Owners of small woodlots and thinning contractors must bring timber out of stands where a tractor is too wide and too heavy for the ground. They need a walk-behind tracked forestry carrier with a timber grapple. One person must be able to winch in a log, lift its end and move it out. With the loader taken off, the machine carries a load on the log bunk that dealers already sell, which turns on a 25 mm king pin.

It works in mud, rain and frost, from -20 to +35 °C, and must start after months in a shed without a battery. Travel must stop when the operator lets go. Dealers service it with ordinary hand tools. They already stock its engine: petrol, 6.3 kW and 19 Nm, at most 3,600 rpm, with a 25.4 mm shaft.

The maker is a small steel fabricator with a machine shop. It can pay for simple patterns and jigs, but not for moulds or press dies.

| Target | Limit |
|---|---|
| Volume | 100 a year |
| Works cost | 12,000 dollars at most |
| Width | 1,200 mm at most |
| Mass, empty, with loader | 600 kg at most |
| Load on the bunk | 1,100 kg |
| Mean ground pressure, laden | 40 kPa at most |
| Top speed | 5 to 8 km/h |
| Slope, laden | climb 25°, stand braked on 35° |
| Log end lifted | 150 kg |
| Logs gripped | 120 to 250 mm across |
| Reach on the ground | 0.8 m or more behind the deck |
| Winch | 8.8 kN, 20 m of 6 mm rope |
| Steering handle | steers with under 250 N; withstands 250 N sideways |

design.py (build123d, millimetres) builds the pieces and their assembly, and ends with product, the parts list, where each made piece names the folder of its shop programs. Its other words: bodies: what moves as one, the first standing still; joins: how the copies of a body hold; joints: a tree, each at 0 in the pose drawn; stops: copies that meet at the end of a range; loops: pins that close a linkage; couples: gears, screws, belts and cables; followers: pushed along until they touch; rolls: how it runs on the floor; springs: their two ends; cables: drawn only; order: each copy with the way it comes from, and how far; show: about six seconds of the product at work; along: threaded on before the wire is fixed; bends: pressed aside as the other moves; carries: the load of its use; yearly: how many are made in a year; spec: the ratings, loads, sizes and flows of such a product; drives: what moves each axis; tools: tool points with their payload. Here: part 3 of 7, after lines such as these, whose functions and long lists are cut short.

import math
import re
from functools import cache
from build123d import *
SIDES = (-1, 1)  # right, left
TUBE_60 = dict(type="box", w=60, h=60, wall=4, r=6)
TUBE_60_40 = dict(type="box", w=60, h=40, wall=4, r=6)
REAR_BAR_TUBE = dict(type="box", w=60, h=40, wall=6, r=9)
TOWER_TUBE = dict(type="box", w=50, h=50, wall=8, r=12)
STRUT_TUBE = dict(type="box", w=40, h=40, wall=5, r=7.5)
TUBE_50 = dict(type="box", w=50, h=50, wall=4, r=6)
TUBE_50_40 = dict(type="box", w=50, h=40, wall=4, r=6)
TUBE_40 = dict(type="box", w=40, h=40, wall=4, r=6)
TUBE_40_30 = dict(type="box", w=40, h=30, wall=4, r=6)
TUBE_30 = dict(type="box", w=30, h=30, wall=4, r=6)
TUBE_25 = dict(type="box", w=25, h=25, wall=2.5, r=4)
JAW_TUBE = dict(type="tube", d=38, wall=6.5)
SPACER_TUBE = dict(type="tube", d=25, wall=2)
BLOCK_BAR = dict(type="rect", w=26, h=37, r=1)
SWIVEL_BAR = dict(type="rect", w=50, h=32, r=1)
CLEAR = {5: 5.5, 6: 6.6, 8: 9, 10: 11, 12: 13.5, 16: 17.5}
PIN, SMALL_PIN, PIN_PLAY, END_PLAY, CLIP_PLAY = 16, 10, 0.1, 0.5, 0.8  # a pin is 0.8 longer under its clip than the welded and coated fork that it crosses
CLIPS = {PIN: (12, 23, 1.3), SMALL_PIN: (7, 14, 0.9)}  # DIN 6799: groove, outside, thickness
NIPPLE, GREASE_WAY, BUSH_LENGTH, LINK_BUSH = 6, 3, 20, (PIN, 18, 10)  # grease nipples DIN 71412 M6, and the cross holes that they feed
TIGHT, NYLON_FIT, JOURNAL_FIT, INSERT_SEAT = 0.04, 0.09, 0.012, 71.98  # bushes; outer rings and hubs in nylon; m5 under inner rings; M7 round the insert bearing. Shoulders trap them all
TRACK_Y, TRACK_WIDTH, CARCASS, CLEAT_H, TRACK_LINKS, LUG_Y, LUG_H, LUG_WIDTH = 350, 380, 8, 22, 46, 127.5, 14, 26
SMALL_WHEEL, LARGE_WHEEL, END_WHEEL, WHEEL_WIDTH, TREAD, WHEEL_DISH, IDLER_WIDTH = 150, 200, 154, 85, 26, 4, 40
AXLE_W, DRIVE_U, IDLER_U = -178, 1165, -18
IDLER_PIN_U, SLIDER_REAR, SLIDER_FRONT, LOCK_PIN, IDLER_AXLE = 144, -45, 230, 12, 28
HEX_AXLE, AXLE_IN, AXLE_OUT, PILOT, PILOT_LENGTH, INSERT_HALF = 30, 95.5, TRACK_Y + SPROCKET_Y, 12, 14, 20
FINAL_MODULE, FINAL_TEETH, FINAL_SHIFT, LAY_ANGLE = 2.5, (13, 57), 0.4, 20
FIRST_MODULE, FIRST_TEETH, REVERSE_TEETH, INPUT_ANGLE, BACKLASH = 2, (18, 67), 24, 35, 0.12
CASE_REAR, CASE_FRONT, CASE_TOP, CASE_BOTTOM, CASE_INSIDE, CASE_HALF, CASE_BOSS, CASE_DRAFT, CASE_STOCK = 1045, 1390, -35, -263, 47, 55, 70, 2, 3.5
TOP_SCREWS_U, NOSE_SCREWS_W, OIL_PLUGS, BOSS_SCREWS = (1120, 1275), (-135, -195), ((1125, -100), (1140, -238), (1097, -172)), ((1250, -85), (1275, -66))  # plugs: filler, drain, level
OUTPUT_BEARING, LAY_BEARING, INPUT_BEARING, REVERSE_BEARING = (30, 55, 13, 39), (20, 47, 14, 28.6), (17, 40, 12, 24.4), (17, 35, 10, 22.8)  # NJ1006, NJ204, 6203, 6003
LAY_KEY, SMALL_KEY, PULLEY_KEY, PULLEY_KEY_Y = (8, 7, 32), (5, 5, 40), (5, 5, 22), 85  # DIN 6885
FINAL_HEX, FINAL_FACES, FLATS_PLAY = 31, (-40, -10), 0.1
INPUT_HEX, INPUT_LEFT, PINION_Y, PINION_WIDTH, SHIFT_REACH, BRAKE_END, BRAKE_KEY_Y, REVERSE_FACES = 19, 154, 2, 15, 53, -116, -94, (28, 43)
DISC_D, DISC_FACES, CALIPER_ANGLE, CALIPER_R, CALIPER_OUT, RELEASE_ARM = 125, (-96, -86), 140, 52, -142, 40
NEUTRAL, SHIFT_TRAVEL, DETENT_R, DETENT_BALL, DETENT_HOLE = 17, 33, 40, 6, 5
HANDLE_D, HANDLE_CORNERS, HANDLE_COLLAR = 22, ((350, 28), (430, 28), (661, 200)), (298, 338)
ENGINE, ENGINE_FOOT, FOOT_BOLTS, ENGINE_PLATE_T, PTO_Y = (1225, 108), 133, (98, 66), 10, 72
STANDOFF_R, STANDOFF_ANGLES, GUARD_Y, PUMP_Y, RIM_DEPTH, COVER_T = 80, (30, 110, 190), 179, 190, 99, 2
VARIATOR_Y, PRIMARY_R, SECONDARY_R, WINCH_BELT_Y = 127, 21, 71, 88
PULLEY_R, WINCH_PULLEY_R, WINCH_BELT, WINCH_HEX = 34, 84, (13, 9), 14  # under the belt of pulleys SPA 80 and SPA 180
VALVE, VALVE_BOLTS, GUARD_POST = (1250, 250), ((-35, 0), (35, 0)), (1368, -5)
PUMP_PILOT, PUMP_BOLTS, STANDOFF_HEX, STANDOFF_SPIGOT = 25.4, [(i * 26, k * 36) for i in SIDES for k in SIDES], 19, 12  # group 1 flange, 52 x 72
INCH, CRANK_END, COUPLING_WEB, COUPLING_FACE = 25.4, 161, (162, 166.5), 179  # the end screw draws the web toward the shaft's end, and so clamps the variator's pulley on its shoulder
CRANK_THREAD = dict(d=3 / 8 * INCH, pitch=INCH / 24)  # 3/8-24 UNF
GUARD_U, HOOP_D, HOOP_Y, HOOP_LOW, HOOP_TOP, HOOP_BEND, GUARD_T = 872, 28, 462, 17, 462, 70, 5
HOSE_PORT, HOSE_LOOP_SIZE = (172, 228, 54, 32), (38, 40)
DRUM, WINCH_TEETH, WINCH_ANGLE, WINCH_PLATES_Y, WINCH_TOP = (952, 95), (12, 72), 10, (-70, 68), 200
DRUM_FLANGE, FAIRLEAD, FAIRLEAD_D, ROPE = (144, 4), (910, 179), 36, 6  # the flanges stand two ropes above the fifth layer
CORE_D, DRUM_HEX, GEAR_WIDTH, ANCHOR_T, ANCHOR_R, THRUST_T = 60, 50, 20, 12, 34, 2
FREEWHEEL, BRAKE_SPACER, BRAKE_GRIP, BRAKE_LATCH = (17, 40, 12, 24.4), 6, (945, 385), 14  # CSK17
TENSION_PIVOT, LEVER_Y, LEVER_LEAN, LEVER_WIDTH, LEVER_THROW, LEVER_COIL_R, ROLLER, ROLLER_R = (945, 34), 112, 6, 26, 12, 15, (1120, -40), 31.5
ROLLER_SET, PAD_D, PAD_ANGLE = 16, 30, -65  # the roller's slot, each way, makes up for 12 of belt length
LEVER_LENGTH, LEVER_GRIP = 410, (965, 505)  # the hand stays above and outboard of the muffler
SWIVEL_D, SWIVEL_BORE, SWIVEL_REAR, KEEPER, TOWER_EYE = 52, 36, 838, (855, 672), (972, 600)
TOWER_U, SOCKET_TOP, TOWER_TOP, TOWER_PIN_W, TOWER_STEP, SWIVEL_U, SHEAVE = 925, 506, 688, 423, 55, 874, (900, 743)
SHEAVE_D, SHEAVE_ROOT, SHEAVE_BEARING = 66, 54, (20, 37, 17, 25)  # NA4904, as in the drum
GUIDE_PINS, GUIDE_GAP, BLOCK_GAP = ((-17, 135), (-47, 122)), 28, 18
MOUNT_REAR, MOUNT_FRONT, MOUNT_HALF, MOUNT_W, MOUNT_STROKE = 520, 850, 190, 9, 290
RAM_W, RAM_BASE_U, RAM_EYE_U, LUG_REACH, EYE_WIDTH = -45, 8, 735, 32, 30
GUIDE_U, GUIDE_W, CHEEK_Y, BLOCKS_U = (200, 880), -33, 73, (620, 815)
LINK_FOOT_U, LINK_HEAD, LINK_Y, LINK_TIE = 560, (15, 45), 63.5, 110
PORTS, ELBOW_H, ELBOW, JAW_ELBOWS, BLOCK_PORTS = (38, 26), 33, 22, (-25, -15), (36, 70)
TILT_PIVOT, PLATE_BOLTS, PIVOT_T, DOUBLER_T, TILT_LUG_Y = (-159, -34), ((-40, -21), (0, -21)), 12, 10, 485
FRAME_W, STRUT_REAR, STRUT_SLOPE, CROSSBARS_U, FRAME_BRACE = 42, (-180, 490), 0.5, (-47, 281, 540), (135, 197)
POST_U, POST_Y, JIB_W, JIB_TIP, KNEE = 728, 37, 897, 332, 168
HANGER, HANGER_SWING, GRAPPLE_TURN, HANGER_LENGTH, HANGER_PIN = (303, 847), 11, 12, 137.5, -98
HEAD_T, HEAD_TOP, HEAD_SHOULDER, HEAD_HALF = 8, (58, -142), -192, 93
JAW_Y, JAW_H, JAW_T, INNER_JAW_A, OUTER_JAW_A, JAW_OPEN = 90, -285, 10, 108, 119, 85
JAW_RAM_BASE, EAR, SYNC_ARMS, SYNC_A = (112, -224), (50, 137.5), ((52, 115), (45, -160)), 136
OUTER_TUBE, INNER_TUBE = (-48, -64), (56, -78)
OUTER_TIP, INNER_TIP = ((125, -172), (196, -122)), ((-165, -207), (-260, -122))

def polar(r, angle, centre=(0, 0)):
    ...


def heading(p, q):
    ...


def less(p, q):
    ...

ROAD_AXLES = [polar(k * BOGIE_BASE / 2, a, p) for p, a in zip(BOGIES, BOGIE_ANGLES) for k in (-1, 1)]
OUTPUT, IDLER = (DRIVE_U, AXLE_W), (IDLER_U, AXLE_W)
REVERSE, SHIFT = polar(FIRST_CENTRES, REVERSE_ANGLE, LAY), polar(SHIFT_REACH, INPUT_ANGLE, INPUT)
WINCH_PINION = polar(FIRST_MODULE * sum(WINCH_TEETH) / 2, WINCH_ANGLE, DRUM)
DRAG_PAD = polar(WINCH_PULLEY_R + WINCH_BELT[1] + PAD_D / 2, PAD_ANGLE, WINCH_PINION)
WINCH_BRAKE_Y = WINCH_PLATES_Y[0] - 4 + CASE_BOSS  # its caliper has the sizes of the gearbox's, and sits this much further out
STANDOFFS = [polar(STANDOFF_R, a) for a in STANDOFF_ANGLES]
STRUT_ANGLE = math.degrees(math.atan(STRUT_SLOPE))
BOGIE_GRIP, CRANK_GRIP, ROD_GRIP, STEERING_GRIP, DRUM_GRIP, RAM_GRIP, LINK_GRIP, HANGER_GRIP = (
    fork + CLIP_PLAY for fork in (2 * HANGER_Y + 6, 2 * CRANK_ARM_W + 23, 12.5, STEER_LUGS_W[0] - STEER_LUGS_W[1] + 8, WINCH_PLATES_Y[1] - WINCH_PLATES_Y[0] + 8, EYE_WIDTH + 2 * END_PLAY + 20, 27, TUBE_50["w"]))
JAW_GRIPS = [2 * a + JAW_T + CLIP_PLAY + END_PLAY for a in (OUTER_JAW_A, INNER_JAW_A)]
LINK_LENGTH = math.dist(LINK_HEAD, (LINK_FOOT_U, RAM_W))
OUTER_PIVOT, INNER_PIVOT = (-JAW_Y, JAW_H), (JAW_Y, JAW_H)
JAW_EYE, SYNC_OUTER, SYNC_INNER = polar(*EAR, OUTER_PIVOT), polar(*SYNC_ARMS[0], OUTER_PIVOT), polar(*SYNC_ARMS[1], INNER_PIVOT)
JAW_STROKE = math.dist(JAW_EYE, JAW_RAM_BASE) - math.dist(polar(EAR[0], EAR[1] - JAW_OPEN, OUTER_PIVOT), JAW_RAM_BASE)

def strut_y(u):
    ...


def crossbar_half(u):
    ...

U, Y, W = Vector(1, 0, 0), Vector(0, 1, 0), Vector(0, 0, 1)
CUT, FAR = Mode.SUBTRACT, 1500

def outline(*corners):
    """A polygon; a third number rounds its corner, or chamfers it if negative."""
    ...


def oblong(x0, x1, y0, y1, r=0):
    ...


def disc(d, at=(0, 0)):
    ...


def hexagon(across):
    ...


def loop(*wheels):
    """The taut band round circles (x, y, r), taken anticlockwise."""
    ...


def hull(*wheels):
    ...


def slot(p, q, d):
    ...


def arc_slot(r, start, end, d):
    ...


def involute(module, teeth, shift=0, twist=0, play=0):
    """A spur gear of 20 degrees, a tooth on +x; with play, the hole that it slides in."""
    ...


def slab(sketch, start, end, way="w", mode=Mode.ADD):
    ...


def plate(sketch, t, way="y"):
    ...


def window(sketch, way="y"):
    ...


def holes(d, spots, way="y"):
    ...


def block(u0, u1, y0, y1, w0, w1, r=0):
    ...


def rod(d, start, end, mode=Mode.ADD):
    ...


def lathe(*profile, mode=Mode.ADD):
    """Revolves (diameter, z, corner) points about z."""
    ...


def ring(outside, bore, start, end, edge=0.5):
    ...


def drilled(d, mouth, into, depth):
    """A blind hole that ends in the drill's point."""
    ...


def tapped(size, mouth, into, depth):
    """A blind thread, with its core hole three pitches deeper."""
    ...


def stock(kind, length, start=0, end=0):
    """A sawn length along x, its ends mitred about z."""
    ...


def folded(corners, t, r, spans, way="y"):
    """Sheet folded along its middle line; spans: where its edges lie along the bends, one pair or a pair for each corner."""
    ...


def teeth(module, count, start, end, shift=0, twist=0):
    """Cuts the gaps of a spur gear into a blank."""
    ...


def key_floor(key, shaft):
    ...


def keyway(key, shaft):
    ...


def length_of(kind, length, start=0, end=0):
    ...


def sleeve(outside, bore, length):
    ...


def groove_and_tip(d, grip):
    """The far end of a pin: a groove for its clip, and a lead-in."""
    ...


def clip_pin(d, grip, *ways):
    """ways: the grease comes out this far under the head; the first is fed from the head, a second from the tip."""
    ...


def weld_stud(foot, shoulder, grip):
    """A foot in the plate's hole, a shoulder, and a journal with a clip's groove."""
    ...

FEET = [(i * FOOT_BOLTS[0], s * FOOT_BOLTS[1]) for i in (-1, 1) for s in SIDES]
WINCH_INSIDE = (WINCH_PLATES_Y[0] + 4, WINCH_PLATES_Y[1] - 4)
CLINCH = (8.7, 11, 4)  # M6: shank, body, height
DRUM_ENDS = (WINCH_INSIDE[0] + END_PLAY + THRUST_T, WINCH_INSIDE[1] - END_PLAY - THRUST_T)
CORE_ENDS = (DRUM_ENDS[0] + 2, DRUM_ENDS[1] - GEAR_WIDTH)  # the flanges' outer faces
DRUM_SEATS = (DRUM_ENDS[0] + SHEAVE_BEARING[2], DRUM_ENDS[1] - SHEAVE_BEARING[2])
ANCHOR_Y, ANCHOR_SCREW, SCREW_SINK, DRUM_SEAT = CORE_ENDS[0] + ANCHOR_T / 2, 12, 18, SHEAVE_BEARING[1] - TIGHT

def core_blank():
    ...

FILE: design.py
def make_drum_core():
    """It turns on two needle bearings, and its hexagon carries the gear."""
    with BuildPart() as part:
        add(core_blank())
        slab(Face(disc(2 * CORE_D).outer_wire(), [hexagon(DRUM_HEX).outer_wire()]), CORE_ENDS[1], DRUM_ENDS[1], "w", CUT)
    return part.part


def make_anchor_flange():
    """A set screw, in reach through the guard's window, holds the rope's end in it; five turns stay on the drum and take the pull."""
    with BuildPart() as part:
        plate(disc(DRUM_FLANGE[0]), ANCHOR_T)
        holes(CORE_D + 0.3, [(0, 0)])
        holes(ROPE + 0.5, [(-ANCHOR_R, 0)])
        rod(6, (-ANCHOR_R, 0, 0), (-FAR, 0, 0), CUT)
        drilled(CLEAR[6], (-DRUM_FLANGE[0] / 2, 0, 0), U, SCREW_SINK)
    return part.part


def make_drum_flange():
    with BuildPart() as part:
        plate(disc(DRUM_FLANGE[0]), DRUM_FLANGE[1])
        holes(CORE_D + 0.3, [(0, 0)])
    return part.part


def make_fairlead_roller():
    """It leads the rope from every layer up past the roof, clear of all edges; its bore holds grease."""
    with BuildPart() as part:
        ring(FAIRLEAD_D, 20, *DRUM_ENDS)
    return part.part


def make_drum_gear():
    """Hardened like its pinion, to 52 HRC; the thrust washer keeps it on the core."""
    with BuildPart() as part:
        plate(involute(FIRST_MODULE, WINCH_TEETH[1], -FINAL_SHIFT), GEAR_WIDTH, "w")
        window(hexagon(DRUM_HEX + FLATS_PLAY), "w")
    return part.part


def make_drum_washer():
    with BuildPart() as part:
        ring(64, SHEAVE_BEARING[0] + 0.2, 0, THRUST_T, 0)
    return part.part


def make_drum_spacer():
    return length_of(SPACER_TUBE, DRUM_SEATS[1] - DRUM_SEATS[0])


def make_winch_bush():
    with BuildPart() as part:
        lathe((PIN, 0, -0.5), (27, 0), (27, THRUST_T), (20 + TIGHT, THRUST_T), (20 + TIGHT, THRUST_T + BUSH_LENGTH, -0.5), (PIN, THRUST_T + BUSH_LENGTH, -0.5))
    return part.part


def make_drum_pin():
    """The bearings' inner rings stand still on it."""
    journal, step = SHEAVE_BEARING[0] - 0.02, WINCH_INSIDE[1] - WINCH_PLATES_Y[0] + 4 - 0.3
    with BuildPart() as part:
        lathe((0, -4), (28, -4, -1), (28, 0), (journal, 0), (journal, step, -1), (PIN - PIN_PLAY, step), *groove_and_tip(PIN, DRUM_GRIP))
    return part.part


def make_fairlead_pin():
    return clip_pin(PIN, DRUM_GRIP, 36)


SNAP_RING = 8.8  # from the bearing's far face
PINION_SHOULDERS = (WINCH_PLATES_Y[0] - 4 + SNAP_RING, WINCH_PLATES_Y[1] + 4 - SNAP_RING)
FREEWHEELS_Y = [PINION_SHOULDERS[0] - INPUT_BEARING[2] - BRAKE_SPACER - k * FREEWHEEL[2] for k in range(3)]
PINION_ENDS, PINION_FLATS = (FREEWHEELS_Y[2], WINCH_BELT_Y + 9), PINION_SHOULDERS[1] + INPUT_BEARING[2]
PINION_TEETH = (CORE_ENDS[1] + 1, DRUM_ENDS[1])


def winch_pinion_blank():
    tip, journal = FIRST_MODULE * (WINCH_TEETH[0] + 2 + 2 * FINAL_SHIFT), INPUT_BEARING[0] + JOURNAL_FIT
    (start, end), (near, far), (right, left) = PINION_ENDS, PINION_SHOULDERS, PINION_TEETH
    with BuildPart() as part:
        lathe((0, start), (journal, start, -1), (journal, near), (20, near), (20, right), (tip, right), (tip, left), (20, left), (20, far), (journal, far), (journal, end, -1), (0, end))
        for z, into in ((start, 1), (end, -1)):
            tapped(6, (0, 0, z), (0, 0, into), 13)
    return part.part


def make_winch_pinion():
    with BuildPart() as part:
        add(winch_pinion_blank())
        teeth(FIRST_MODULE, WINCH_TEETH[0], *PINION_TEETH, FINAL_SHIFT)
        slab(Face(disc(30).outer_wire(), [hexagon(WINCH_HEX).outer_wire()]), PINION_FLATS, PINION_ENDS[1], "w", CUT)
    return part.part


def make_winch_disc():
    """Always braked. Its freewheels let the pinion haul in, and lock when the rope draws back."""
    (outer, inner), (near, _, far), seat = (-y - WINCH_BRAKE_Y for y in DISC_FACES), (-y for y in FREEWHEELS_Y), FREEWHEEL[1] - TIGHT / 2
    with BuildPart() as part:
        lathe((seat, near, -0.5), (54, near, -1), (54, inner), (DISC_D, inner, -0.5), (DISC_D, outer, -0.5), (54, outer), (54, far + 3, -1), (36, far + 3), (36, far), (seat, far))
    return part.part


def make_brake_spacer():
    return sleeve(24, FREEWHEEL[0] + 0.2, BRAKE_SPACER)


def make_tension_stud():
    return weld_stud(8, LEVER_Y - 3.2 - WINCH_PLATES_Y[1] - 4, 6.4)


def make_tension_lever():
    roller, grip, knee = less(ROLLER, TENSION_PIVOT), less(LEVER_GRIP, TENSION_PIVOT), (105, 10)
    waist, neck = polar(100, 90 + LEVER_LEAN), polar(LEVER_LENGTH, 90 + LEVER_LEAN)
    low, high = (polar(ROLLER_SET, heading((0, 0), roller) + a, roller) for a in (-90, 90))
    with BuildPart() as part:
        plate([hull((-4, 4, 23), (*knee, 14)), hull((*knee, 14), (*low, 14), (*high, 14)), slot((0, 0), waist, LEVER_WIDTH), hull((*waist, LEVER_WIDTH / 2), (*neck, 10)), hull((*neck, 10), (*grip, 13))], 6)
        holes(PIN + 0.2, [(0, 0)])
        window(slot(low, high, CLEAR[10]))
        holes(CLEAR[8], [grip, less(DRAG_PAD, TENSION_PIVOT)])
        holes(4.5, [(-LEVER_COIL_R, 0)])
    return part.part


PAD_START, PAD_FLOOR = WINCH_BELT_Y - 9, WINCH_BELT_Y


def make_drag_pad():
    """The lever rests on it: it stops the winch pulley against the slack belt's drag, and keeps the drum from overrunning. It is turned on as it wears."""
    with BuildPart() as part:
        lathe((14, PAD_START), (PAD_D, PAD_START), (PAD_D, LEVER_Y - 3), (8.5, LEVER_Y - 3), (8.5, PAD_FLOOR), (14, PAD_FLOOR))
    return part.part


# ---------------------------------------------------------------- winch tower
TOWER_FOOT = WINCH_TOP + 8


def make_tower():
    with BuildPart() as part:
        stock(TOWER_TUBE, TOWER_TOP - TOWER_FOOT)
        holes(LOCK_PIN + 0.5, [(TOWER_PIN_W - TOWER_FOOT - k * TOWER_STEP, 0) for k in range(-2, 3)])
    return part.part


def make_tower_cap():
    with BuildPart() as part:
        plate(oblong(SWIVEL_REAR - 2 - TOWER_U, 27, -27, 27, 4), 8, "w")
        holes(SWIVEL_BORE + 0.3, [(SWIVEL_U - TOWER_U, 0)], "w")
    return part.part


def make_tower_lug():
    """It lies flat round the tower's front, so that the shackle turns toward the tie on an upright bolt."""
    half, middle = TOWER_TUBE["w"] / 2 + 0.15, TOWER_U - TOWER_EYE[0]
    with BuildPart() as part:
        plate(hull((0, 0, 18), (middle - 7, 40, 6), (middle - 7, -40, 6)), 8, "w")
        window(oblong(middle - 2 * half, middle + half, -half, half, TOWER_TUBE["r"]), "w")
        holes(CLEAR[8], [(0, 0)], "w")
    return part.part


def make_swivel_housing():
    with BuildPart() as part:
        stock(SWIVEL_BAR, TOWER_U - TOWER_TUBE["w"] / 2 - SWIVEL_REAR)
        holes(SWIVEL_BORE, [(SWIVEL_U - SWIVEL_REAR, 0)], "w")
        holes(8.2, [(KEEPER[0] - SWIVEL_REAR, 0)])
    return part.part


BLOCK_W = TOWER_TOP + 8 + 6


def make_swivel_spindle():
    """The keeper bolt lies in its groove."""
    journal, end, middle, groove = SWIVEL_BORE - 0.2, TOWER_TOP - SWIVEL_BAR["h"] - BLOCK_W, KEEPER[1] - BLOCK_W, 2 * (SWIVEL_U - KEEPER[0] - 4.3)
    with BuildPart() as part:
        lathe((20, end, -1.5), (journal, end, -1), (journal, middle - 4), (groove, middle - 4), (groove, middle + 4), (journal, middle + 4), (journal, -6), (SWIVEL_D, -6), (SWIVEL_D, 0), (20, 0, -1.5))
    return part.part


def make_block_cheek():
    u, w = SHEAVE[0] - SWIVEL_U, SHEAVE[1] - BLOCK_W
    with BuildPart() as part:
        plate(outline((-22, 0), (u + 32, 0, 4), (u + 32, w + 35, 14), (-22, w + 35, 4)), 5)
        holes(10.5, [(u, w)])
    return part.part


ROPE_SEAT, ROPE_FLARE = ROPE / 2 + 0.25, 20


def sheave_blank():
    seat, half = SHEAVE_BEARING[1] - TIGHT, SHEAVE_BEARING[2] / 2
    with BuildPart() as part:
        lathe((seat, -half), (SHEAVE_D, -half), (SHEAVE_D, half, -0.5), (seat, half, -0.5))
    return part.part


def make_sheave():
    apex = SHEAVE_ROOT + 2 * ROPE_SEAT * (1 - 1 / math.sin(math.radians(ROPE_FLARE)))
    mouth = (SHEAVE_D + 4 - apex) / 2 * math.tan(math.radians(ROPE_FLARE))
    with BuildPart() as part:
        add(sheave_blank())
        lathe((SHEAVE_D + 4, -mouth), (SHEAVE_D + 4, mouth), (apex, 0, ROPE_SEAT), mode=CUT)
    return part.part


def make_sheave_bush():
    return sleeve(SHEAVE_BEARING[0] - 0.05, 10.5, BLOCK_GAP)


def make_rope_guide():
    (u0, w0), (u1, w1) = GUIDE_PINS
    with BuildPart() as part:
        plate([hull((0, 0, 13), (u0 - 8, w0 - 22, 10)), slot((u0, w0), (u1, w1), 34)], 4)
        holes(10.5, [(0, 0)])
        holes(CLEAR[6], GUIDE_PINS)
    return part.part


def make_guide_spacer():
    return sleeve(14, CLEAR[6], GUIDE_GAP)


# ---------------------------------------------------------------- tool mount
def make_mount_plate():
    with BuildPart() as part:
        plate(oblong(0, MOUNT_FRONT - MOUNT_REAR, -MOUNT_HALF, MOUNT_HALF, 10), 12, "w")
        holes(25, [((MOUNT_FRONT - MOUNT_REAR) / 2, 0)], "w")  # king pin of a log bunk
    return part.part


def make_mount_cheek():
    with BuildPart() as part:
        plate(oblong(0, MOUNT_FRONT - MOUNT_REAR, -30, MOUNT_W - 6 - RAM_W, 3), 8)
        holes(PIN, [(LINK_FOOT_U - MOUNT_REAR, 0)])
        holes(26, [(RAM_EYE_U - MOUNT_REAR, 0)])  # lets the cylinder's pin in
        holes(20.3, [(u - MOUNT_REAR, GUIDE_W - RAM_W) for u in BLOCKS_U])
    return part.part


def make_mount_lug():
    """With the cheek it makes a fork for the push link."""
    top = MOUNT_W - 6 - RAM_W
    with BuildPart() as part:
        plate(hull((0, 0, 21), (32, top, 0), (-32, top, 0)), 8)
        holes(PIN, [(0, 0)])
    return part.part


def make_mount_tube():
    return length_of(TUBE_60, 2 * CHEEK_Y - 8)


def make_block_stud():
    with BuildPart() as part:
        ring(20 + TIGHT, 0, -8, 25, 1)
    return part.part


def make_slide_block():
    with BuildPart() as part:
        stock(BLOCK_BAR, 60)
        holes(20, [(30, 0)])
    return part.part


def make_ram_pin():
    return clip_pin(PIN, RAM_GRIP)


def make_push_link():
    with BuildPart() as part:
        plate([slot((0, 0), (LINK_LENGTH, 0), 30), disc(38), disc(38, (LINK_LENGTH, 0))], 10)
        holes(LINK_BUSH[1], [(0, 0), (LINK_LENGTH, 0)])
    return part.part


def make_link_tie():
    return length_of(SPACER_TUBE, 2 * LINK_Y - 10)


def make_link_pin():
    return clip_pin(PIN, LINK_GRIP)


# ---------------------------------------------------------------- loader frame
POST_REAR, FRAME_TOP, JIB_UNDER = POST_U - 20, FRAME_W + 20, JIB_W - 20
STRUT = (STRUT_REAR, (POST_REAR, strut_y(POST_REAR)))
REAR_BAR_FRONT = CROSSBARS_U[0] + REAR_BAR_TUBE["w"] / 2
BRACE = ((REAR_BAR_FRONT, FRAME_BRACE[0]), (CROSSBARS_U[1] - 25, FRAME_BRACE[1]))
FOOT_HALF, JIB_CHEEK_Y = 72, POST_Y + 15 + 4
JIB_GRIP = 2 * JIB_CHEEK_Y + 8 + CLIP_PLAY


def make_strut():
    return length_of(STRUT_TUBE, math.dist(*STRUT), STRUT_ANGLE, STRUT_ANGLE)

def make_rear_crossbar():
    return length_of(REAR_BAR_TUBE, 2 * crossbar_half(CROSSBARS_U[0]), STRUT_ANGLE, -STRUT_ANGLE)


def make_middle_crossbar():
    return length_of(TUBE_50_40, 2 * crossbar_half(CROSSBARS_U[1]), STRUT_ANGLE, -STRUT_ANGLE)


def make_front_crossbar():
    return length_of(TUBE_60_40, 2 * crossbar_half(CROSSBARS_U[2]), STRUT_ANGLE, -STRUT_ANGLE)


def make_frame_brace():
    return length_of(TUBE_25, math.dist(*BRACE), heading(*BRACE), heading(*BRACE))


def make_post_foot():
    return length_of(TUBE_40, 2 * FOOT_HALF)


def make_post():
    return length_of(TUBE_40_30, JIB_UNDER - FRAME_TOP)


def make_jib():
    return length_of(TUBE_40_30, POST_U + 20 - JIB_TIP)


def make_knee():
    return length_of(TUBE_40_30, KNEE * math.sqrt(2), -45, 45)


def make_jib_spacer():
    return length_of(TUBE_30, 2 * POST_Y - 30)


def make_jib_cheek():
    corners = [(372, JIB_W + 20, 3), (JIB_TIP - 2, JIB_W + 20, 5), (272, 858, 20), (282, 812, 18), (335, 822, 18), (342, JIB_UNDER - 8, 10), (372, JIB_UNDER, 3)]
    with BuildPart() as part:
        plate(outline(*((*less(c[:2], HANGER), c[2]) for c in corners)), 8)
        holes(PIN, [(0, 0)])
    return part.part


def make_tilt_lug():
    top = FRAME_W - 20 - TILT_PIVOT[1]
    with BuildPart() as part:
        plate(hull((0, 0, 26), (22, top, 0), (-21, top, 0)), 10)
        holes(36.3, [(0, 0)])
    return part.part


TILT_SLEEVE = 40


def make_tilt_sleeve():
    with BuildPart() as part:
        add(sleeve(36, 24, TILT_SLEEVE))
        slab(disc(NIPPLE), -FAR, 0, "u", CUT)
    return part.part


def make_tilt_bush():
    return sleeve(24 - 0.3, 16.5, TILT_SLEEVE + 2 * END_PLAY)


def make_link_lug():
    rear = REAR_BAR_FRONT - LINK_HEAD[0]
    with BuildPart() as part:
        plate(hull((0, 0, 21), (rear, FRAME_TOP - 3 - LINK_HEAD[1], 0), (rear, FRAME_W - 17 - LINK_HEAD[1], 0)), 8)
        holes(PIN, [(0, 0)])
    return part.part


# ---------------------------------------------------------------- grapple
HANGER_HEAD = 24


def make_hanger():
    with BuildPart() as part:
        stock(TUBE_50, HANGER_LENGTH + HANGER_HEAD)
        holes(25, [(HANGER_HEAD, 0)])
        holes(PIN, [(HANGER_HEAD - HANGER_PIN, 0)])
    return part.part


def make_hanger_sleeve():
    return sleeve(24.9, PIN, 2 * (JIB_CHEEK_Y - 4 - END_PLAY))


def make_jib_pin():
    return clip_pin(PIN, JIB_GRIP, 40)


def make_hanger_pin():
    """Driven through hanger and swivel pin."""
    with BuildPart() as part:
        lathe((0, -4), (PIN * 1.5, -4, -1), (PIN * 1.5, 0), (PIN + TIGHT, 0), (PIN + TIGHT, HANGER_GRIP - 2), *groove_and_tip(PIN, HANGER_GRIP))
    return part.part


HEAD_UNDER = HEAD_TOP[1] - HEAD_T / 2


def make_swivel_pin():
    with BuildPart() as part:
        lathe((0, HEAD_UNDER - 13), (58, HEAD_UNDER - 13, -2), (58, HEAD_UNDER - 3), (41.7, HEAD_UNDER - 3), (41.7, HANGER_PIN + 26, -2), (0, HANGER_PIN + 26))
        holes(PIN, [(0, HANGER_PIN)])
    return part.part


def make_thrust_washer():
    with BuildPart() as part:
        ring(58, 42, -1.5, 1.5, 0)
    return part.part


def make_grapple_head():
    (top, h), start = HEAD_TOP, HEAD_SHOULDER - 9
    spans = [(-72, 72), (-72, 72), (-42, 42)]
    with BuildPart() as part:
        folded([(-HEAD_HALF, start), (-HEAD_HALF, HEAD_SHOULDER), (-top, h), (top, h), (HEAD_HALF, HEAD_SHOULDER), (HEAD_HALF, start)], HEAD_T, 12, spans + spans[::-1])
        for s in SIDES:
            slab(hull((*OUTER_PIVOT, 27), (*INNER_PIVOT, 27), (*JAW_RAM_BASE, 22), (72, start, 0), (-72, start, 0)), s * HEAD_HALF - HEAD_T / 2, s * HEAD_HALF + HEAD_T / 2, "u")
        holes(PIN, [OUTER_PIVOT, INNER_PIVOT], "u")
        holes(26, [JAW_RAM_BASE], "u")  # lets the cylinder's pin in
        window(slot((-38, -250), (38, -250), 50), "u")
        holes(42, [(0, 0)], "w")
    return part.part


def make_head_ear():
    """A pair on the head's tube takes the cylinder's foot."""
    eye = less(JAW_RAM_BASE, INNER_PIVOT)
    with BuildPart() as part:
        plate([disc(58), slot(eye, (eye[0], 0), 36)], 10, "u")
        holes(JAW_TUBE["d"] + 0.3, [(0, 0)], "u")
        holes(PIN, [eye], "u")
    return part.part


def make_outer_jaw_plate():
    stud, (heel, tip) = polar(*SYNC_ARMS[0]), OUTER_TIP
    with BuildPart() as part:
        plate(outline((-44, 76, 18), (-84, -60, 160), (-78, -165, 70), (0, -228, 110), (*heel, 150), (*tip, 2), (tip[0] - 6, tip[1] + 8, 3), (110, -126, 200), (24, -122, 35), (0, -85, 40),
                      (8, -42, 60), (34, -8, 25), (6, 62, 18)), JAW_T, "u")
        holes(PIN, [(0, 0), stud], "u")
    return part.part


def make_inner_jaw_plate():
    stud, (heel, tip) = polar(*SYNC_ARMS[1]), INNER_TIP
    with BuildPart() as part:
        plate(outline((25, 38, 28), (-68, 5, 18), (-58, -40, 18), (15, -52, 30), (38, -105, 50), (15, -160, 60), (-60, -182, 150), (-160, -172, 150), (tip[0] + 7, tip[1] + 7, 3), (*tip, 2), (*heel, 100),
                      (-40, -222, 200), (52, -185, 70), (86, -90, 120)), JAW_T, "u")
        holes(PIN, [(0, 0), stud], "u")
    return part.part


def make_outer_jaw_tube():
    return length_of(JAW_TUBE, 2 * OUTER_JAW_A - JAW_T)


def make_ear_tube():
    return length_of(JAW_TUBE, HEAD_HALF - HEAD_T / 2 - EYE_WIDTH / 2 - 2 * END_PLAY - 10)


def make_head_tube():
    return length_of(JAW_TUBE, 2 * HEAD_HALF - HEAD_T)


def make_inner_jaw_tube():
    return length_of(JAW_TUBE, 2 * INNER_JAW_A - JAW_T)


def jaw_tip(half, length):
    """The plate between a jaw's tips; its edge is at y = 0."""
    with BuildPart() as part:
        plate(outline((-half, -length), (half, -length), (half, 0, -14), (-half, 0, -14)), 6, "w")
        holes(2 * 170, [(0, -length - 148)], "w")
    return part.part


def make_outer_tip():
    return jaw_tip(OUTER_JAW_A - JAW_T / 2, 70)


def make_inner_tip():
    return jaw_tip(INNER_JAW_A - JAW_T / 2, 112)


def make_jaw_ear():
    with BuildPart() as part:
        plate(hull((*OUTER_TUBE, 28), (0, 0, 20), (*polar(*EAR), 17)), 10, "u")
        holes(JAW_TUBE["d"] + 0.3, [OUTER_TUBE], "u")
        holes(PIN, [(0, 0), polar(*EAR)], "u")
    return part.part


HEAD_OUT = HEAD_HALF + HEAD_T / 2 + END_PLAY


def make_outer_jaw_boss():
    return sleeve(34, PIN, OUTER_JAW_A - JAW_T / 2 - HEAD_OUT)


def make_inner_jaw_boss():
    return sleeve(34, PIN, INNER_JAW_A - JAW_T / 2 - HEAD_OUT)


def make_outer_jaw_pin():
    return clip_pin(PIN, JAW_GRIPS[0], 15, JAW_GRIPS[0] - 15)


def make_inner_jaw_pin():
    return clip_pin(PIN, JAW_GRIPS[1], 8, JAW_GRIPS[1] - 8)


def make_outer_stud():
    return weld_stud(JAW_T, SYNC_A - 4.2 - OUTER_JAW_A - JAW_T / 2, 8.4)


def make_inner_stud():
    return weld_stud(JAW_T, SYNC_A - 4.2 - INNER_JAW_A - JAW_T / 2, 8.4)


def make_jaw_link():
    ends = [(0, 0), (math.dist(SYNC_OUTER, SYNC_INNER), 0)]
    with BuildPart() as part:
        plate(slot(*ends, 32), 8, "w")
        holes(PIN, ends, "w")
    return part.part


# ---------------------------------------------------------------- standard parts
HEADS = {6: (10, 4), 8: (13, 5.3), 10: (16, 6.4), 12: (18, 7.5), 16: (24, 10)}  # across flats, height
NUTS = {6: (5.2, 7), 8: (6.8, 9.2), 10: (8.4, 11.4), 16: (14.8, 19.6)}
WASHERS = {10: (10.5, 20, 2), 12: (13, 24, 2.5), 16: (17, 30, 3)}


def shank(d, length):
    lathe((0, -length), (d, -length, -0.6), (d, 0), (0, 0))


@cache
def bolt(d, length):
    with BuildPart() as part:
        shank(d, length)
        slab(hexagon(HEADS[d][0]), 0, HEADS[d][1])
    return part.part


def socket_screw(d, length, head, high, edge):
    with BuildPart() as part:
        shank(d, length)
        lathe((0, 0), (head, 0), (head, high, edge), (0, high))
        slab(hexagon(0.6 * d), high / 2, high, "w", CUT)
    return part.part


def countersunk_screw(d, length):
    with BuildPart() as part:
        lathe((0, -length), (d, -length, -1), (d, -0.62 * d), (2.24 * d, 0), (0, 0))
        slab(hexagon(0.6 * d), -4, 0, "w", CUT)
    return part.part


def set_screw(d, length):
    with BuildPart() as part:
        shank(d, length)
        slab(hexagon(d / 2), -length / 3, 0, "w", CUT)
    return part.part


def plain_nut(d):
    with BuildPart() as part:
        slab(hexagon(HEADS[d][0]), 0, NUTS[d][0])
        holes(d, [(0, 0)], "w")
    return part.part


@cache
def lock_nut(d):
    with BuildPart() as part:
        slab(hexagon(HEADS[d][0]), 0, NUTS[d][0])
        lathe((0, NUTS[d][0]), (0.94 * HEADS[d][0], NUTS[d][0]), (0.8 * HEADS[d][0], NUTS[d][1]), (0, NUTS[d][1]))
        holes(d, [(0, 0)], "w")
    return part.part


def plain_ring(bore, outside, width):
    with BuildPart() as part:
        ring(outside, bore, 0, width, 0)
    return part.part


def washer(d):
    return plain_ring(*WASHERS[d])


def dowel(d, length):
    with BuildPart() as part:
        ring(d, 0, 0, length, d / 10)
    return part.part


@cache
def e_clip(pin):
    groove, outside, thick = CLIPS[pin]
    with BuildPart() as part:
        ring(outside, groove, 0, thick, 0)
        window(outline((0, -0.42 * groove), (outside, -0.42 * groove), (outside, 0.42 * groove), (0, 0.42 * groove)), "w")
    return part.part


def inner_ring(bearing):
    return plain_ring(bearing[0], bearing[3], bearing[2])


def outer_ring(bearing):
    return plain_ring(bearing[3] + 0.1, bearing[1], bearing[2])


def parallel_key(key, shaft):
    width, height, length = key
    with BuildPart() as part:
        slab(slot((0, (width - length) / 2), (0, (length - width) / 2), width), key_floor(key, shaft), key_floor(key, shaft) + height, "u")
    return part.part


def make_insert_outer():
    with BuildPart() as part:
        ring(72, 46.1, -8, 10)
    return part.part


def make_insert_inner():
    with BuildPart() as part:
        ring(46, 0, -INSERT_HALF, INSERT_HALF)
        with Locations((1.5, 0, 0)):
            add(plain_ring(0, 56, INSERT_HALF - 11).translate((0, 0, 11)))  # eccentric collar
        window(hexagon(HEX_AXLE), "w")
        slab(disc(6, (0, INSERT_HALF - 4.5)), 0, 35, "y", CUT)
    return part.part


def make_lock_pin():
    with BuildPart() as part:
        lathe((0, -72), (LOCK_PIN, -72, -1.5), (LOCK_PIN, 0), (20, 0), (20, 4), (12, 6), (12, 12), (26, 14), (26, 20, 2), (0, 20))
    return part.part


PLUNGER_STROKE = 8.5


def make_plunger_body():
    with BuildPart() as part:
        lathe((8.1, -8), (12, -8), (12, 0), (16, 0), (16, 26, -1), (8.1, 26))
        slab(Face(hexagon(19).outer_wire(), [disc(9).outer_wire()]), 0, 5)
    return part.part


def make_plunger_pin():
    with BuildPart() as part:
        lathe((0, -16), (8, -16, -1), (8, 26), (18, 26), (24, 36, 2), (22, 42, 3), (0, 42))
    return part.part


def torsion_spring(r, wire, turns, room, leg):
    """Its coils lie between two faces, and a leg stands in a hole of each."""
    pitch = (room - 2) / (turns + 1)
    with BuildPart() as part:
        lathe((2 * r - wire, 1), *((2 * r + wire * d, 1 + (k + f) * pitch) for k in range(turns + 1) for d, f in ((0.5, 0), (1, 0.3), (1, 0.7))), (2 * r + wire / 2, room - 1), (2 * r - wire, room - 1))
        for start, end in ((-leg, 3), (room - 3, room + leg)):
            rod(wire - 0.2, (r, 0, start), (r, 0, end))
    return part.part


def make_detent_body():
    with BuildPart() as part:
        lathe((DETENT_BALL + 0.1, 0), (10, 0, -0.6), (10, 19, -0.6), (0, 19), (0, 7), (DETENT_BALL + 0.1, 7))
        slab(hexagon(5), 15, 19, "w", CUT)
    return part.part


def make_detent_ball():
    with BuildPart() as part:
        Sphere(DETENT_BALL / 2)
    return part.part


def make_cam_follower():
    with BuildPart() as part:
        lathe((0, -16), (6, -16, -0.6), (6, 0), (11, 0), (11, 0.6), (16, 0.6, -0.3), (16, 11.6, -0.3), (0, 11.6))
    return part.part


def make_breather():
    with BuildPart() as part:
        lathe((3, -12), (12, -12, -0.6), (12, 0), (17, 0), (17, 14, 3), (0, 14), (0, 6), (3, 6))
    return part.part


@cache
def make_grease_nipple():
    with BuildPart() as part:
        lathe((0, -5), (NIPPLE, -5, -0.6), (NIPPLE, 0), (5.8, 0), (5.8, 4), (4.4, 6), (6.5, 7.5), (6.5, 8.5), (4, 10.5), (0, 10.5))
        slab(hexagon(7), 0, 3)
    return part.part


def make_pinion_bearing_outer():
    with BuildPart() as part:
        add(outer_ring(INPUT_BEARING))
        ring(44.6, INPUT_BEARING[1] - 2, SNAP_RING, SNAP_RING + 1.1, 0)
    return part.part


def make_clinch_nut():
    with BuildPart() as part:
        lathe((6, -0.9), (CLINCH[0], -0.9), (CLINCH[0], 0), (CLINCH[1], 0), (CLINCH[1], CLINCH[2]), (6, CLINCH[2]))
    return part.part


def make_wing_screw():
    with BuildPart() as part:
        shank(6, 8)
        lathe((0, 0), (13, 0), (10, 8), (0, 8))
        plate([hull((0, 4, 3), (s * 11, 11, 5)) for s in SIDES], 3)
    return part.part


def make_grommet():
    ends, hole = [(y, 0) for y in HOSE_PORT[:2]], HOSE_PORT[3]
    with BuildPart() as part:
        plate(slot(*ends, hole), GUARD_T, "u")
        for s in SIDES:
            slab(slot(*ends, hole + 3), *sorted((s * GUARD_T / 2, s * (GUARD_T / 2 + 2))), "u")
        window(slot(*ends, hole - 6), "u")
    return part.part


# ---------------------------------------------------------------- bought units
SINK = 0.3  # the road wheels press into the rubber
TRACK_WHEELS = [(*OUTPUT, END_WHEEL / 2), (*IDLER, END_WHEEL / 2), (*ROAD_AXLES[0], SMALL_WHEEL / 2 - SINK), (*ROAD_AXLES[3], LARGE_WHEEL / 2 - SINK)]


def belt_round(wheels, grow):
    return loop(*((x, y, r + grow) for x, y, r in wheels))


def belt(wheels, width, thick):
    with BuildPart() as part:
        plate(Face(belt_round(wheels, thick), [belt_round(wheels, 0)]), width)
    return part.part


def make_track():
    middle, half = belt_round(TRACK_WHEELS, CARCASS / 2), TRACK_WIDTH / 2
    start, top = middle.param_at_point((DRIVE_U, AXLE_W + END_WHEEL / 2 + CARCASS / 2, 0)), CARCASS / 2 + CLEAT_H + SINK

    def at_link(k, shift, shape):
        f = (start + k / TRACK_LINKS + shift / middle.length) % 1
        return shape.rotate(Axis.Z, heading((0, 0), tuple(middle % f)) + 180).translate(middle @ f)

    lug = outline((-11, -2), (11, -2), (5, -CARCASS / 2 - LUG_H), (-5, -CARCASS / 2 - LUG_H))
    cleats = [outline((-foot, 1), (foot, 1), (foot - 5, top), (5 - foot, top)) for foot in (11, 15)]
    with BuildPart() as part:
        add(belt(TRACK_WHEELS, TRACK_WIDTH, CARCASS))
        slab([at_link(k, 0, cleats[0]) for k in range(TRACK_LINKS)], -95, 95, "y")
        for s in SIDES:
            slab([at_link(k, 4 - 8 * (k % 2), cleats[k % 2]) for k in range(TRACK_LINKS)], *sorted((s * 95, s * (half - 16))), "y")
            slab([at_link(k, 0, lug) for k in range(TRACK_LINKS)], s * LUG_Y - LUG_WIDTH / 2, s * LUG_Y + LUG_WIDTH / 2, "y")
    return part.part


def make_engine():
    """Crankcase, feet, finned cylinder and carburettor; the crankshaft's axis is y."""
    with BuildPart() as barrel:
        block(-200, -90, -40, 40, -40, 40, 8)
        slab([oblong(-54, 50, -52, 52, 12)], -98, -94, "u")
        for u in range(-168, -100, 11):
            slab(oblong(-54, 50, -52, 52, 12), u, u + 4, "u")
    with BuildPart() as part:
        block(-110, 110, -55, 55, 10 - ENGINE_FOOT, 100, 22)
        slab(oblong(-115, 115, -79, 79, 12), -ENGINE_FOOT, 15 - ENGINE_FOOT)
        slab(disc(184), 50, PTO_Y, "y")
        add(barrel.part.rotate(Axis.Y, 25))
        block(15, 120, -45, 45, 90, 147)
        block(-150, -100, -95, -30, 85, 192, 0)
        block(-150, -105, 10, 45, 90, 177, 0)
        rod(26, (100, 30, -85), (128, 30, -62))  # oil filler
        slab([disc(CLEAR[10], p) for p in FEET], -ENGINE_FOOT, 15 - ENGINE_FOOT, "w", CUT)
        slab(disc(30.1), -45, PTO_Y, "y", CUT)
        slab([disc(8, p) for p in STANDOFFS], PTO_Y - 18, PTO_Y, "y", CUT)
    return part.part


def make_crankshaft():
    with BuildPart() as part:
        lathe((0, -44.8), (30, -44.8), (30, 97), (25.4, 97), (25.4, CRANK_END, -1), (0, CRANK_END))  # 1 inch shaft, 1/4 inch key
        block(10, 15.4, -3.15, 3.15, 102, CRANK_END - 0.5)
        drilled(CRANK_THREAD["d"], (0, 0, CRANK_END), -W, 28)
    return part.part


def make_recoil_starter():
    """The red fan housing and starter, about z."""
    with BuildPart() as part:
        lathe((0, 55), (170, 55), (170, 58), (228, 58), (228, 128, 14), (200, 130), (192, 178, 20), (0, 178))
        slab([arc_slot(r, a + 5, a + 40, 5) for r in (46, 58, 70) for a in range(0, 360, 45)], 174, 178, "w", CUT)
        slab([slot(polar(93, a), polar(104, a), 6) for a in range(-90, 100, 12)], 136, 166, "w", CUT)  # louvres round its rim
        rod(14, (-60, 70, 155), (-78, 92, 155))
        rod(18, (-104, 72, 155), (-52, 112, 155))  # starter grip
    return part.part


FUEL_CAP = (75, 62)


def make_fuel_tank():
    with BuildPart() as part:
        block(-20, 155, -150, 128, 147, 277, 26)
        slab(oblong(-24, 159, -154, 132, 28), 186, 190)  # seam
        rod(66, (*FUEL_CAP, 270), (*FUEL_CAP, 297))
        slab([disc(9, polar(35, a, FUEL_CAP)) for a in range(0, 360, 30)], 283, 297, "w", CUT)  # the cap's flutes
    return part.part


def make_air_cleaner():
    with BuildPart() as part:
        block(-188, -32, -168, -42, 192, 312, 16)
        block(-135, -85, -115, -95, 308, 324, 4)
    return part.part


def make_muffler():
    with BuildPart() as part:
        block(-192, -34, -25, 138, 177, 305, 16)
        slab([slot((u, w), (u + 42, w), 7) for u in (-170, -98) for w in range(200, 285, 14)], 134, 138, "y", CUT)
        rod(30, (-113, 130, 241), (-113, 141, 241))  # the shield's boss, and its screw
        slab(hexagon(10).translate((-113, 241)), 141, 145, "y")
        slab([disc(7, (u, y)) for u in range(-168, -50, 16) for y in (90, 108)], 301, 305, "w", CUT)
    return part.part


def make_engine_switch():
    with BuildPart() as part:
        block(110, 126, -48, -18, 30, 70, 3)
        rod(18, (125, -33, 50), (134, -33, 50))
    return part.part


def sheaves(r, rim, width, y):
    """The groove of a V-pulley whose belt lies at radius r."""
    flare = (rim - r) * math.tan(math.radians(7))
    lathe((2 * r, y - width / 2), (2 * rim + 2, y - width / 2 - flare), (2 * rim + 2, y + width / 2 + flare), (2 * r, y + width / 2), mode=CUT)


def make_primary():
    with BuildPart() as part:
        lathe((25.4, 97), (60, 97), (116, 108), (116, 146), (80, 153), (25.4, 153))
        sheaves(PRIMARY_R, 58, 19, VARIATOR_Y)
        window(oblong(0, 15.6, -3.2, 3.2), "w")
    return part.part


def make_secondary():
    with BuildPart() as part:
        lathe((17, 97), (60, 97), (60, 106), (160, 112), (160, 142), (70, 148), (60, INPUT_LEFT), (17, INPUT_LEFT))
        sheaves(SECONDARY_R, 80, 19, VARIATOR_Y)
        keyway(SMALL_KEY, 17)
    return part.part


def v_pulley(r):
    with BuildPart() as part:
        ring(2 * (r + WINCH_BELT[1]), INPUT_BEARING[0], WINCH_BELT_Y - 9, WINCH_BELT_Y + 9, 0)
        sheaves(r, r + WINCH_BELT[1], WINCH_BELT[0], WINCH_BELT_Y)
    return part.part


def make_winch_drive_pulley():
    with BuildPart() as part:
        add(v_pulley(PULLEY_R))
        ring(36, INPUT_BEARING[0], PULLEY_KEY_Y - PULLEY_KEY[2] / 2 - 1, WINCH_BELT_Y - 9, 0)
        keyway(PULLEY_KEY, INPUT_BEARING[0])
        slab(disc(8, (0, WINCH_BELT_Y)), -FAR, 0, "u", CUT)
    return part.part


def make_winch_pulley():
    with BuildPart() as part:
        add(v_pulley(WINCH_PULLEY_R))
        holes(40.1, [(0, 0)], "w")
        for s in SIDES:
            lathe(*((d, WINCH_BELT_Y + s * z) for d, z in ((0, 9), (0, 3), (2 * WINCH_PULLEY_R - 16, 3), (2 * WINCH_PULLEY_R - 14, 9))), mode=CUT)
    return part.part


def make_slip_hub():
    """Its disc springs press two linings on the pulley's web."""
    y = WINCH_BELT_Y
    with BuildPart() as part:
        lathe((0, PINION_FLATS), (24, PINION_FLATS), (24, y - 9), (88, y - 9), (88, y - 3), (40, y - 3), (40, y + 3), (88, y + 3), (88, y + 6), (50, y + 9), (0, y + 9))
        window(hexagon(WINCH_HEX + FLATS_PLAY), "w")
    return part.part


def make_lever_grip():
    with BuildPart() as part:
        lathe((0, -17), (8, -17, -0.6), (8, 0), (18, 0), (18, 8), (26, 60, 100), (22, 90, 6), (0, 90))
    return part.part


def make_roller_stud():
    with BuildPart() as part:
        lathe((0, WINCH_BELT_Y - 7), (17, WINCH_BELT_Y - 7), (17, WINCH_BELT_Y + 7.2), (22, WINCH_BELT_Y + 7.2), (22, LEVER_Y - 3), (10, LEVER_Y - 3), (10, LEVER_Y + 20, -0.6), (0, LEVER_Y + 20))
    return part.part


def nipple(start, end):
    rod(19, start, end)
    rod(24, start, tuple(a + (b - a) * 0.4 for a, b in zip(start, end)))


def make_pump():
    with BuildPart() as part:
        slab(oblong(-36, 36, -46, 46, 9), PUMP_Y, PUMP_Y + 12, "y")  # group 1 flange
        slab(hull((0, 8, 27), (0, -20, 17)), PUMP_Y + 12, PUMP_Y + 30, "y")
        slab(oblong(-34, 34, -26, 26, 14), PUMP_Y + 30, PUMP_Y + 88, "y")
        slab([hexagon(11).translate((i * 20, k * 14)) for i in (-1, 1) for k in (-1, 1)], PUMP_Y + 88, PUMP_Y + 94, "y")
        for i in (-1, 1):
            nipple((i * 30, PUMP_Y + 60, 0), (i * 58, PUMP_Y + 60, 0))
        slab(disc(PUMP_PILOT - 0.03), PUMP_Y - 4, PUMP_Y, "y")
        slab([disc(CLEAR[6], p) for p in PUMP_BOLTS], PUMP_Y, PUMP_Y + 12, "y", CUT)
        slab(disc(12.1), PUMP_Y - 4, PUMP_Y + 50, "y", CUT)
    return part.part


def make_pump_shaft():
    with BuildPart() as part:
        ring(12, 0, 182, PUMP_Y + 49.8, 0)
        block(-5.4, 5.4, -2.5, 2.5, 173, 182)  # tang
    return part.part


def make_pump_coupling():
    """Keyed on the crankshaft, and held by its end screw."""
    near, far = COUPLING_WEB
    with BuildPart() as part:
        lathe((25.4, 153), (42, 153, -1), (42, COUPLING_FACE, -1), (24, COUPLING_FACE), (24, far), (10, far), (10, near), (25.4, near))
        slab(oblong(0, 15.6, -3.2, 3.2), 153, near, "w", CUT)
        slab(oblong(-4.03, 4.03, -30, 30), COUPLING_FACE - 6, COUPLING_FACE, "w", CUT)
    return part.part


def make_coupling_slide():
    """Over the end screw: it takes the pump's tang, and half a millimetre of offset."""
    with BuildPart() as part:
        slab(disc(22), 172, 181.7)
        slab(oblong(-4, 4, -19, 19), COUPLING_FACE - 6, COUPLING_FACE)
        window(oblong(-7, 7, -2.53, 2.53), "w")
    return part.part


SPOOLS = (-18, 18)


SPOOL_PIVOT = (70, -4)


def make_valve():
    with BuildPart() as part:
        block(-52, 52, 0, 52, -32, 36, 4)
        for u in SPOOLS:
            block(u - 13, u + 13, 50, 84, -24, 4, 1.5)
            slab(oblong(56, 90, -15, 10), u - 5.2, u + 5.2, "u", CUT)
            slab(disc(8.1, SPOOL_PIVOT), u - 13, u + 13, "u", CUT)
            slab([hexagon(10).translate((u * 2.3, w)) for w in (-22, 24)], 52, 56, "y")  # the cover's screws
            for y in (14, 38):
                nipple((u * 1.6, y, 34), (u * 1.6, y, 60))
        for i in (-1, 1):
            nipple((i * 50, 26, 0), (i * 76, 26, 0))
            slab(hexagon(22).translate((i * 32, 26)), -46, -30)  # the relief valve and the flow regulator
            rod(16, (i * 32, 26, -46), (i * 32, 26, -60))
        slab([disc(8, p) for p in VALVE_BOLTS], 0, 16, "y", CUT)
    return part.part


def make_valve_lever():
    with BuildPart() as part:
        lathe((0, 0), (20, 0), (20, 6), (15, 9), (18, 13), (13, 17), (15, 21), (9, 28), (9, 86), (14, 90), (22, 136, 8), (0, 138))
        add(part.part.rotate(Axis.Y, 20).translate((0, 0, 18)), mode=Mode.REPLACE)
        plate(hull((0, 0, 9), (0, 18, 7)), 10, "u")
        plate(disc(8), 26, "u")
    return part.part


def make_brake_disc():
    outer, inner = DISC_FACES
    with BuildPart() as part:
        lathe((17, BRAKE_END), (34, BRAKE_END), (34, outer), (DISC_D, outer), (DISC_D, inner), (34, inner), (34, -CASE_BOSS - 2), (17, -CASE_BOSS - 2))
        keyway(SMALL_KEY, 17)
    return part.part


POT = polar(CALIPER_R, CALIPER_ANGLE)


def make_caliper():
    """The springs in its pot keep the pads on the disc."""
    screws = [less(p, REVERSE) for p in BOSS_SCREWS]
    with BuildPart() as part:
        slab(hull((*screws[1], 11), (*screws[0], 11), (*POT, 20)), -CASE_BOSS - 8, -CASE_BOSS, "y")
        slab(oblong(CALIPER_R - 22, CALIPER_R + 26, -22, 22, 6).rotate(Axis.Z, CALIPER_ANGLE), -108, -CASE_BOSS - 8, "y")
        slab(disc(44, POT), CALIPER_OUT, -108, "y")
        slab(disc(DISC_D + 4), *DISC_FACES, "y", CUT)
        slab(disc(10.1, POT), CALIPER_OUT, CALIPER_OUT + 20, "y", CUT)
        holes(CLEAR[8], screws)
    return part.part


def make_release_arm():
    """Pulled by the cable, its ball ramp lifts the springs off the pads."""
    with BuildPart() as part:
        slab(hull((0, 0, 11), (0, RELEASE_ARM, 6)), -6, -0.1, "y")
        rod(10, (0, -1, 0), (0, 19.8, 0))
    return part.part


def make_brake_handle():
    """Eased forward, it lets the rope off under load; at the end of its swing it latches, and the rope can be drawn out."""
    grip = less(BRAKE_GRIP, polar(CALIPER_R, CALIPER_ANGLE, WINCH_PINION))
    u, w = polar(90, heading(grip, (0, 0)), grip)
    with BuildPart() as part:
        slab(hull((0, 0, 11), (u, w, 8)), -6, -0.1, "y")
        rod(10, (0, -1, 0), (0, 19.8, 0))
        rod(22, (u, -3, w), (grip[0], -3, grip[1]))
    return part.part


def ram_barrel(length, rod_d):
    plate(hull((0, 0, 16), (24, -14, 0), (24, 14, 0)), EYE_WIDTH)
    rod(50, (23, 0, 0), (length, 0, 0))
    for u in (PORTS[0], length - PORTS[1]):
        rod(20, (u, 0, 20), (u, 0, ELBOW_H + 6))
    rod(40, (30, 0, 0), (length - 18, 0, 0), CUT)
    rod(rod_d + 0.1, (36, 0, 0), (length, 0, 0), CUT)
    holes(PIN + 0.1, [(0, 0)])


def ram_rod(length, rod_d):
    """From the eye back to the piston's far face."""
    with BuildPart() as part:
        plate(disc(32), EYE_WIDTH)
        rod(rod_d, (-length, 0, 0), (-8, 0, 0))
        rod(39.9, (-length, 0, 0), (20 - length, 0, 0))
        holes(PIN + 0.1, [(0, 0)])
    return part.part


MOUNT_BARREL, JAW_BARREL = 30 + 20 + MOUNT_STROKE + 18 + 1, 30 + 20 + round(JAW_STROKE) + 18 + 1
BLOCK_MOUTH = 44


def make_mount_ram_barrel():
    """The counterbalance block sits on the barrel, with a steel pipe to its head: a cut hose drops nothing."""
    with BuildPart() as part:
        ram_barrel(MOUNT_BARREL, 25)
        block(24, 86, -18, 18, 22, 48)
        rod(10, (80, 0, ELBOW_H), (MOUNT_BARREL - PORTS[1], 0, ELBOW_H))
        for u in BLOCK_PORTS:
            rod(17, (u, 16, ELBOW_H + 3), (u, BLOCK_MOUTH, ELBOW_H + 3))
    return part.part


def make_jaw_ram_barrel():
    with BuildPart() as part:
        ram_barrel(JAW_BARREL, 20)
        for u, aim in zip((PORTS[0], JAW_BARREL - PORTS[1]), JAW_ELBOWS):
            rod(11.5, (u, 0, ELBOW_H), (*polar(ELBOW, aim, (u, 0)), ELBOW_H))
    return part.part


def saddle(d):
    """A clamp on a tube along x."""
    block(-14, 14, -d / 2 - 5, d / 2 + 5, -d / 4, d / 2 + 11, 2)
    rod(d, (-20, 0, 0), (20, 0, 0), CUT)
    slab(oblong(-20, 20, -d / 2, d / 2), -10, 0, "w", CUT)


CONTROL_PIVOT, CONTROL_PULL, CONTROL_HORN, BRAKE_LIFT = (0, 34), 22, 20, 11
CONTROL_ALONG, CONTROL_ROLL, STOP_ALONG = 85, 130, 625  # a lever lies under the fingers on each side of the handle loop


def make_control_base():
    with BuildPart() as part:
        saddle(HANDLE_D)
        slab(oblong(-10, 10, 20, 43, 6), -10, 10, "y")
        slab(oblong(-14, 14, 22, 60), -4.2, 4.2, "y", CUT)
        holes(6.1, [CONTROL_PIVOT])
    return part.part


def make_control_lever():
    with BuildPart() as part:
        plate([hull((0, 0, 9), (25, 10, 6), (0, CONTROL_HORN, 5)), hull((25, 10, 6), (105, 36, 5))], 8)
        plate(disc(6), 20)
    return part.part
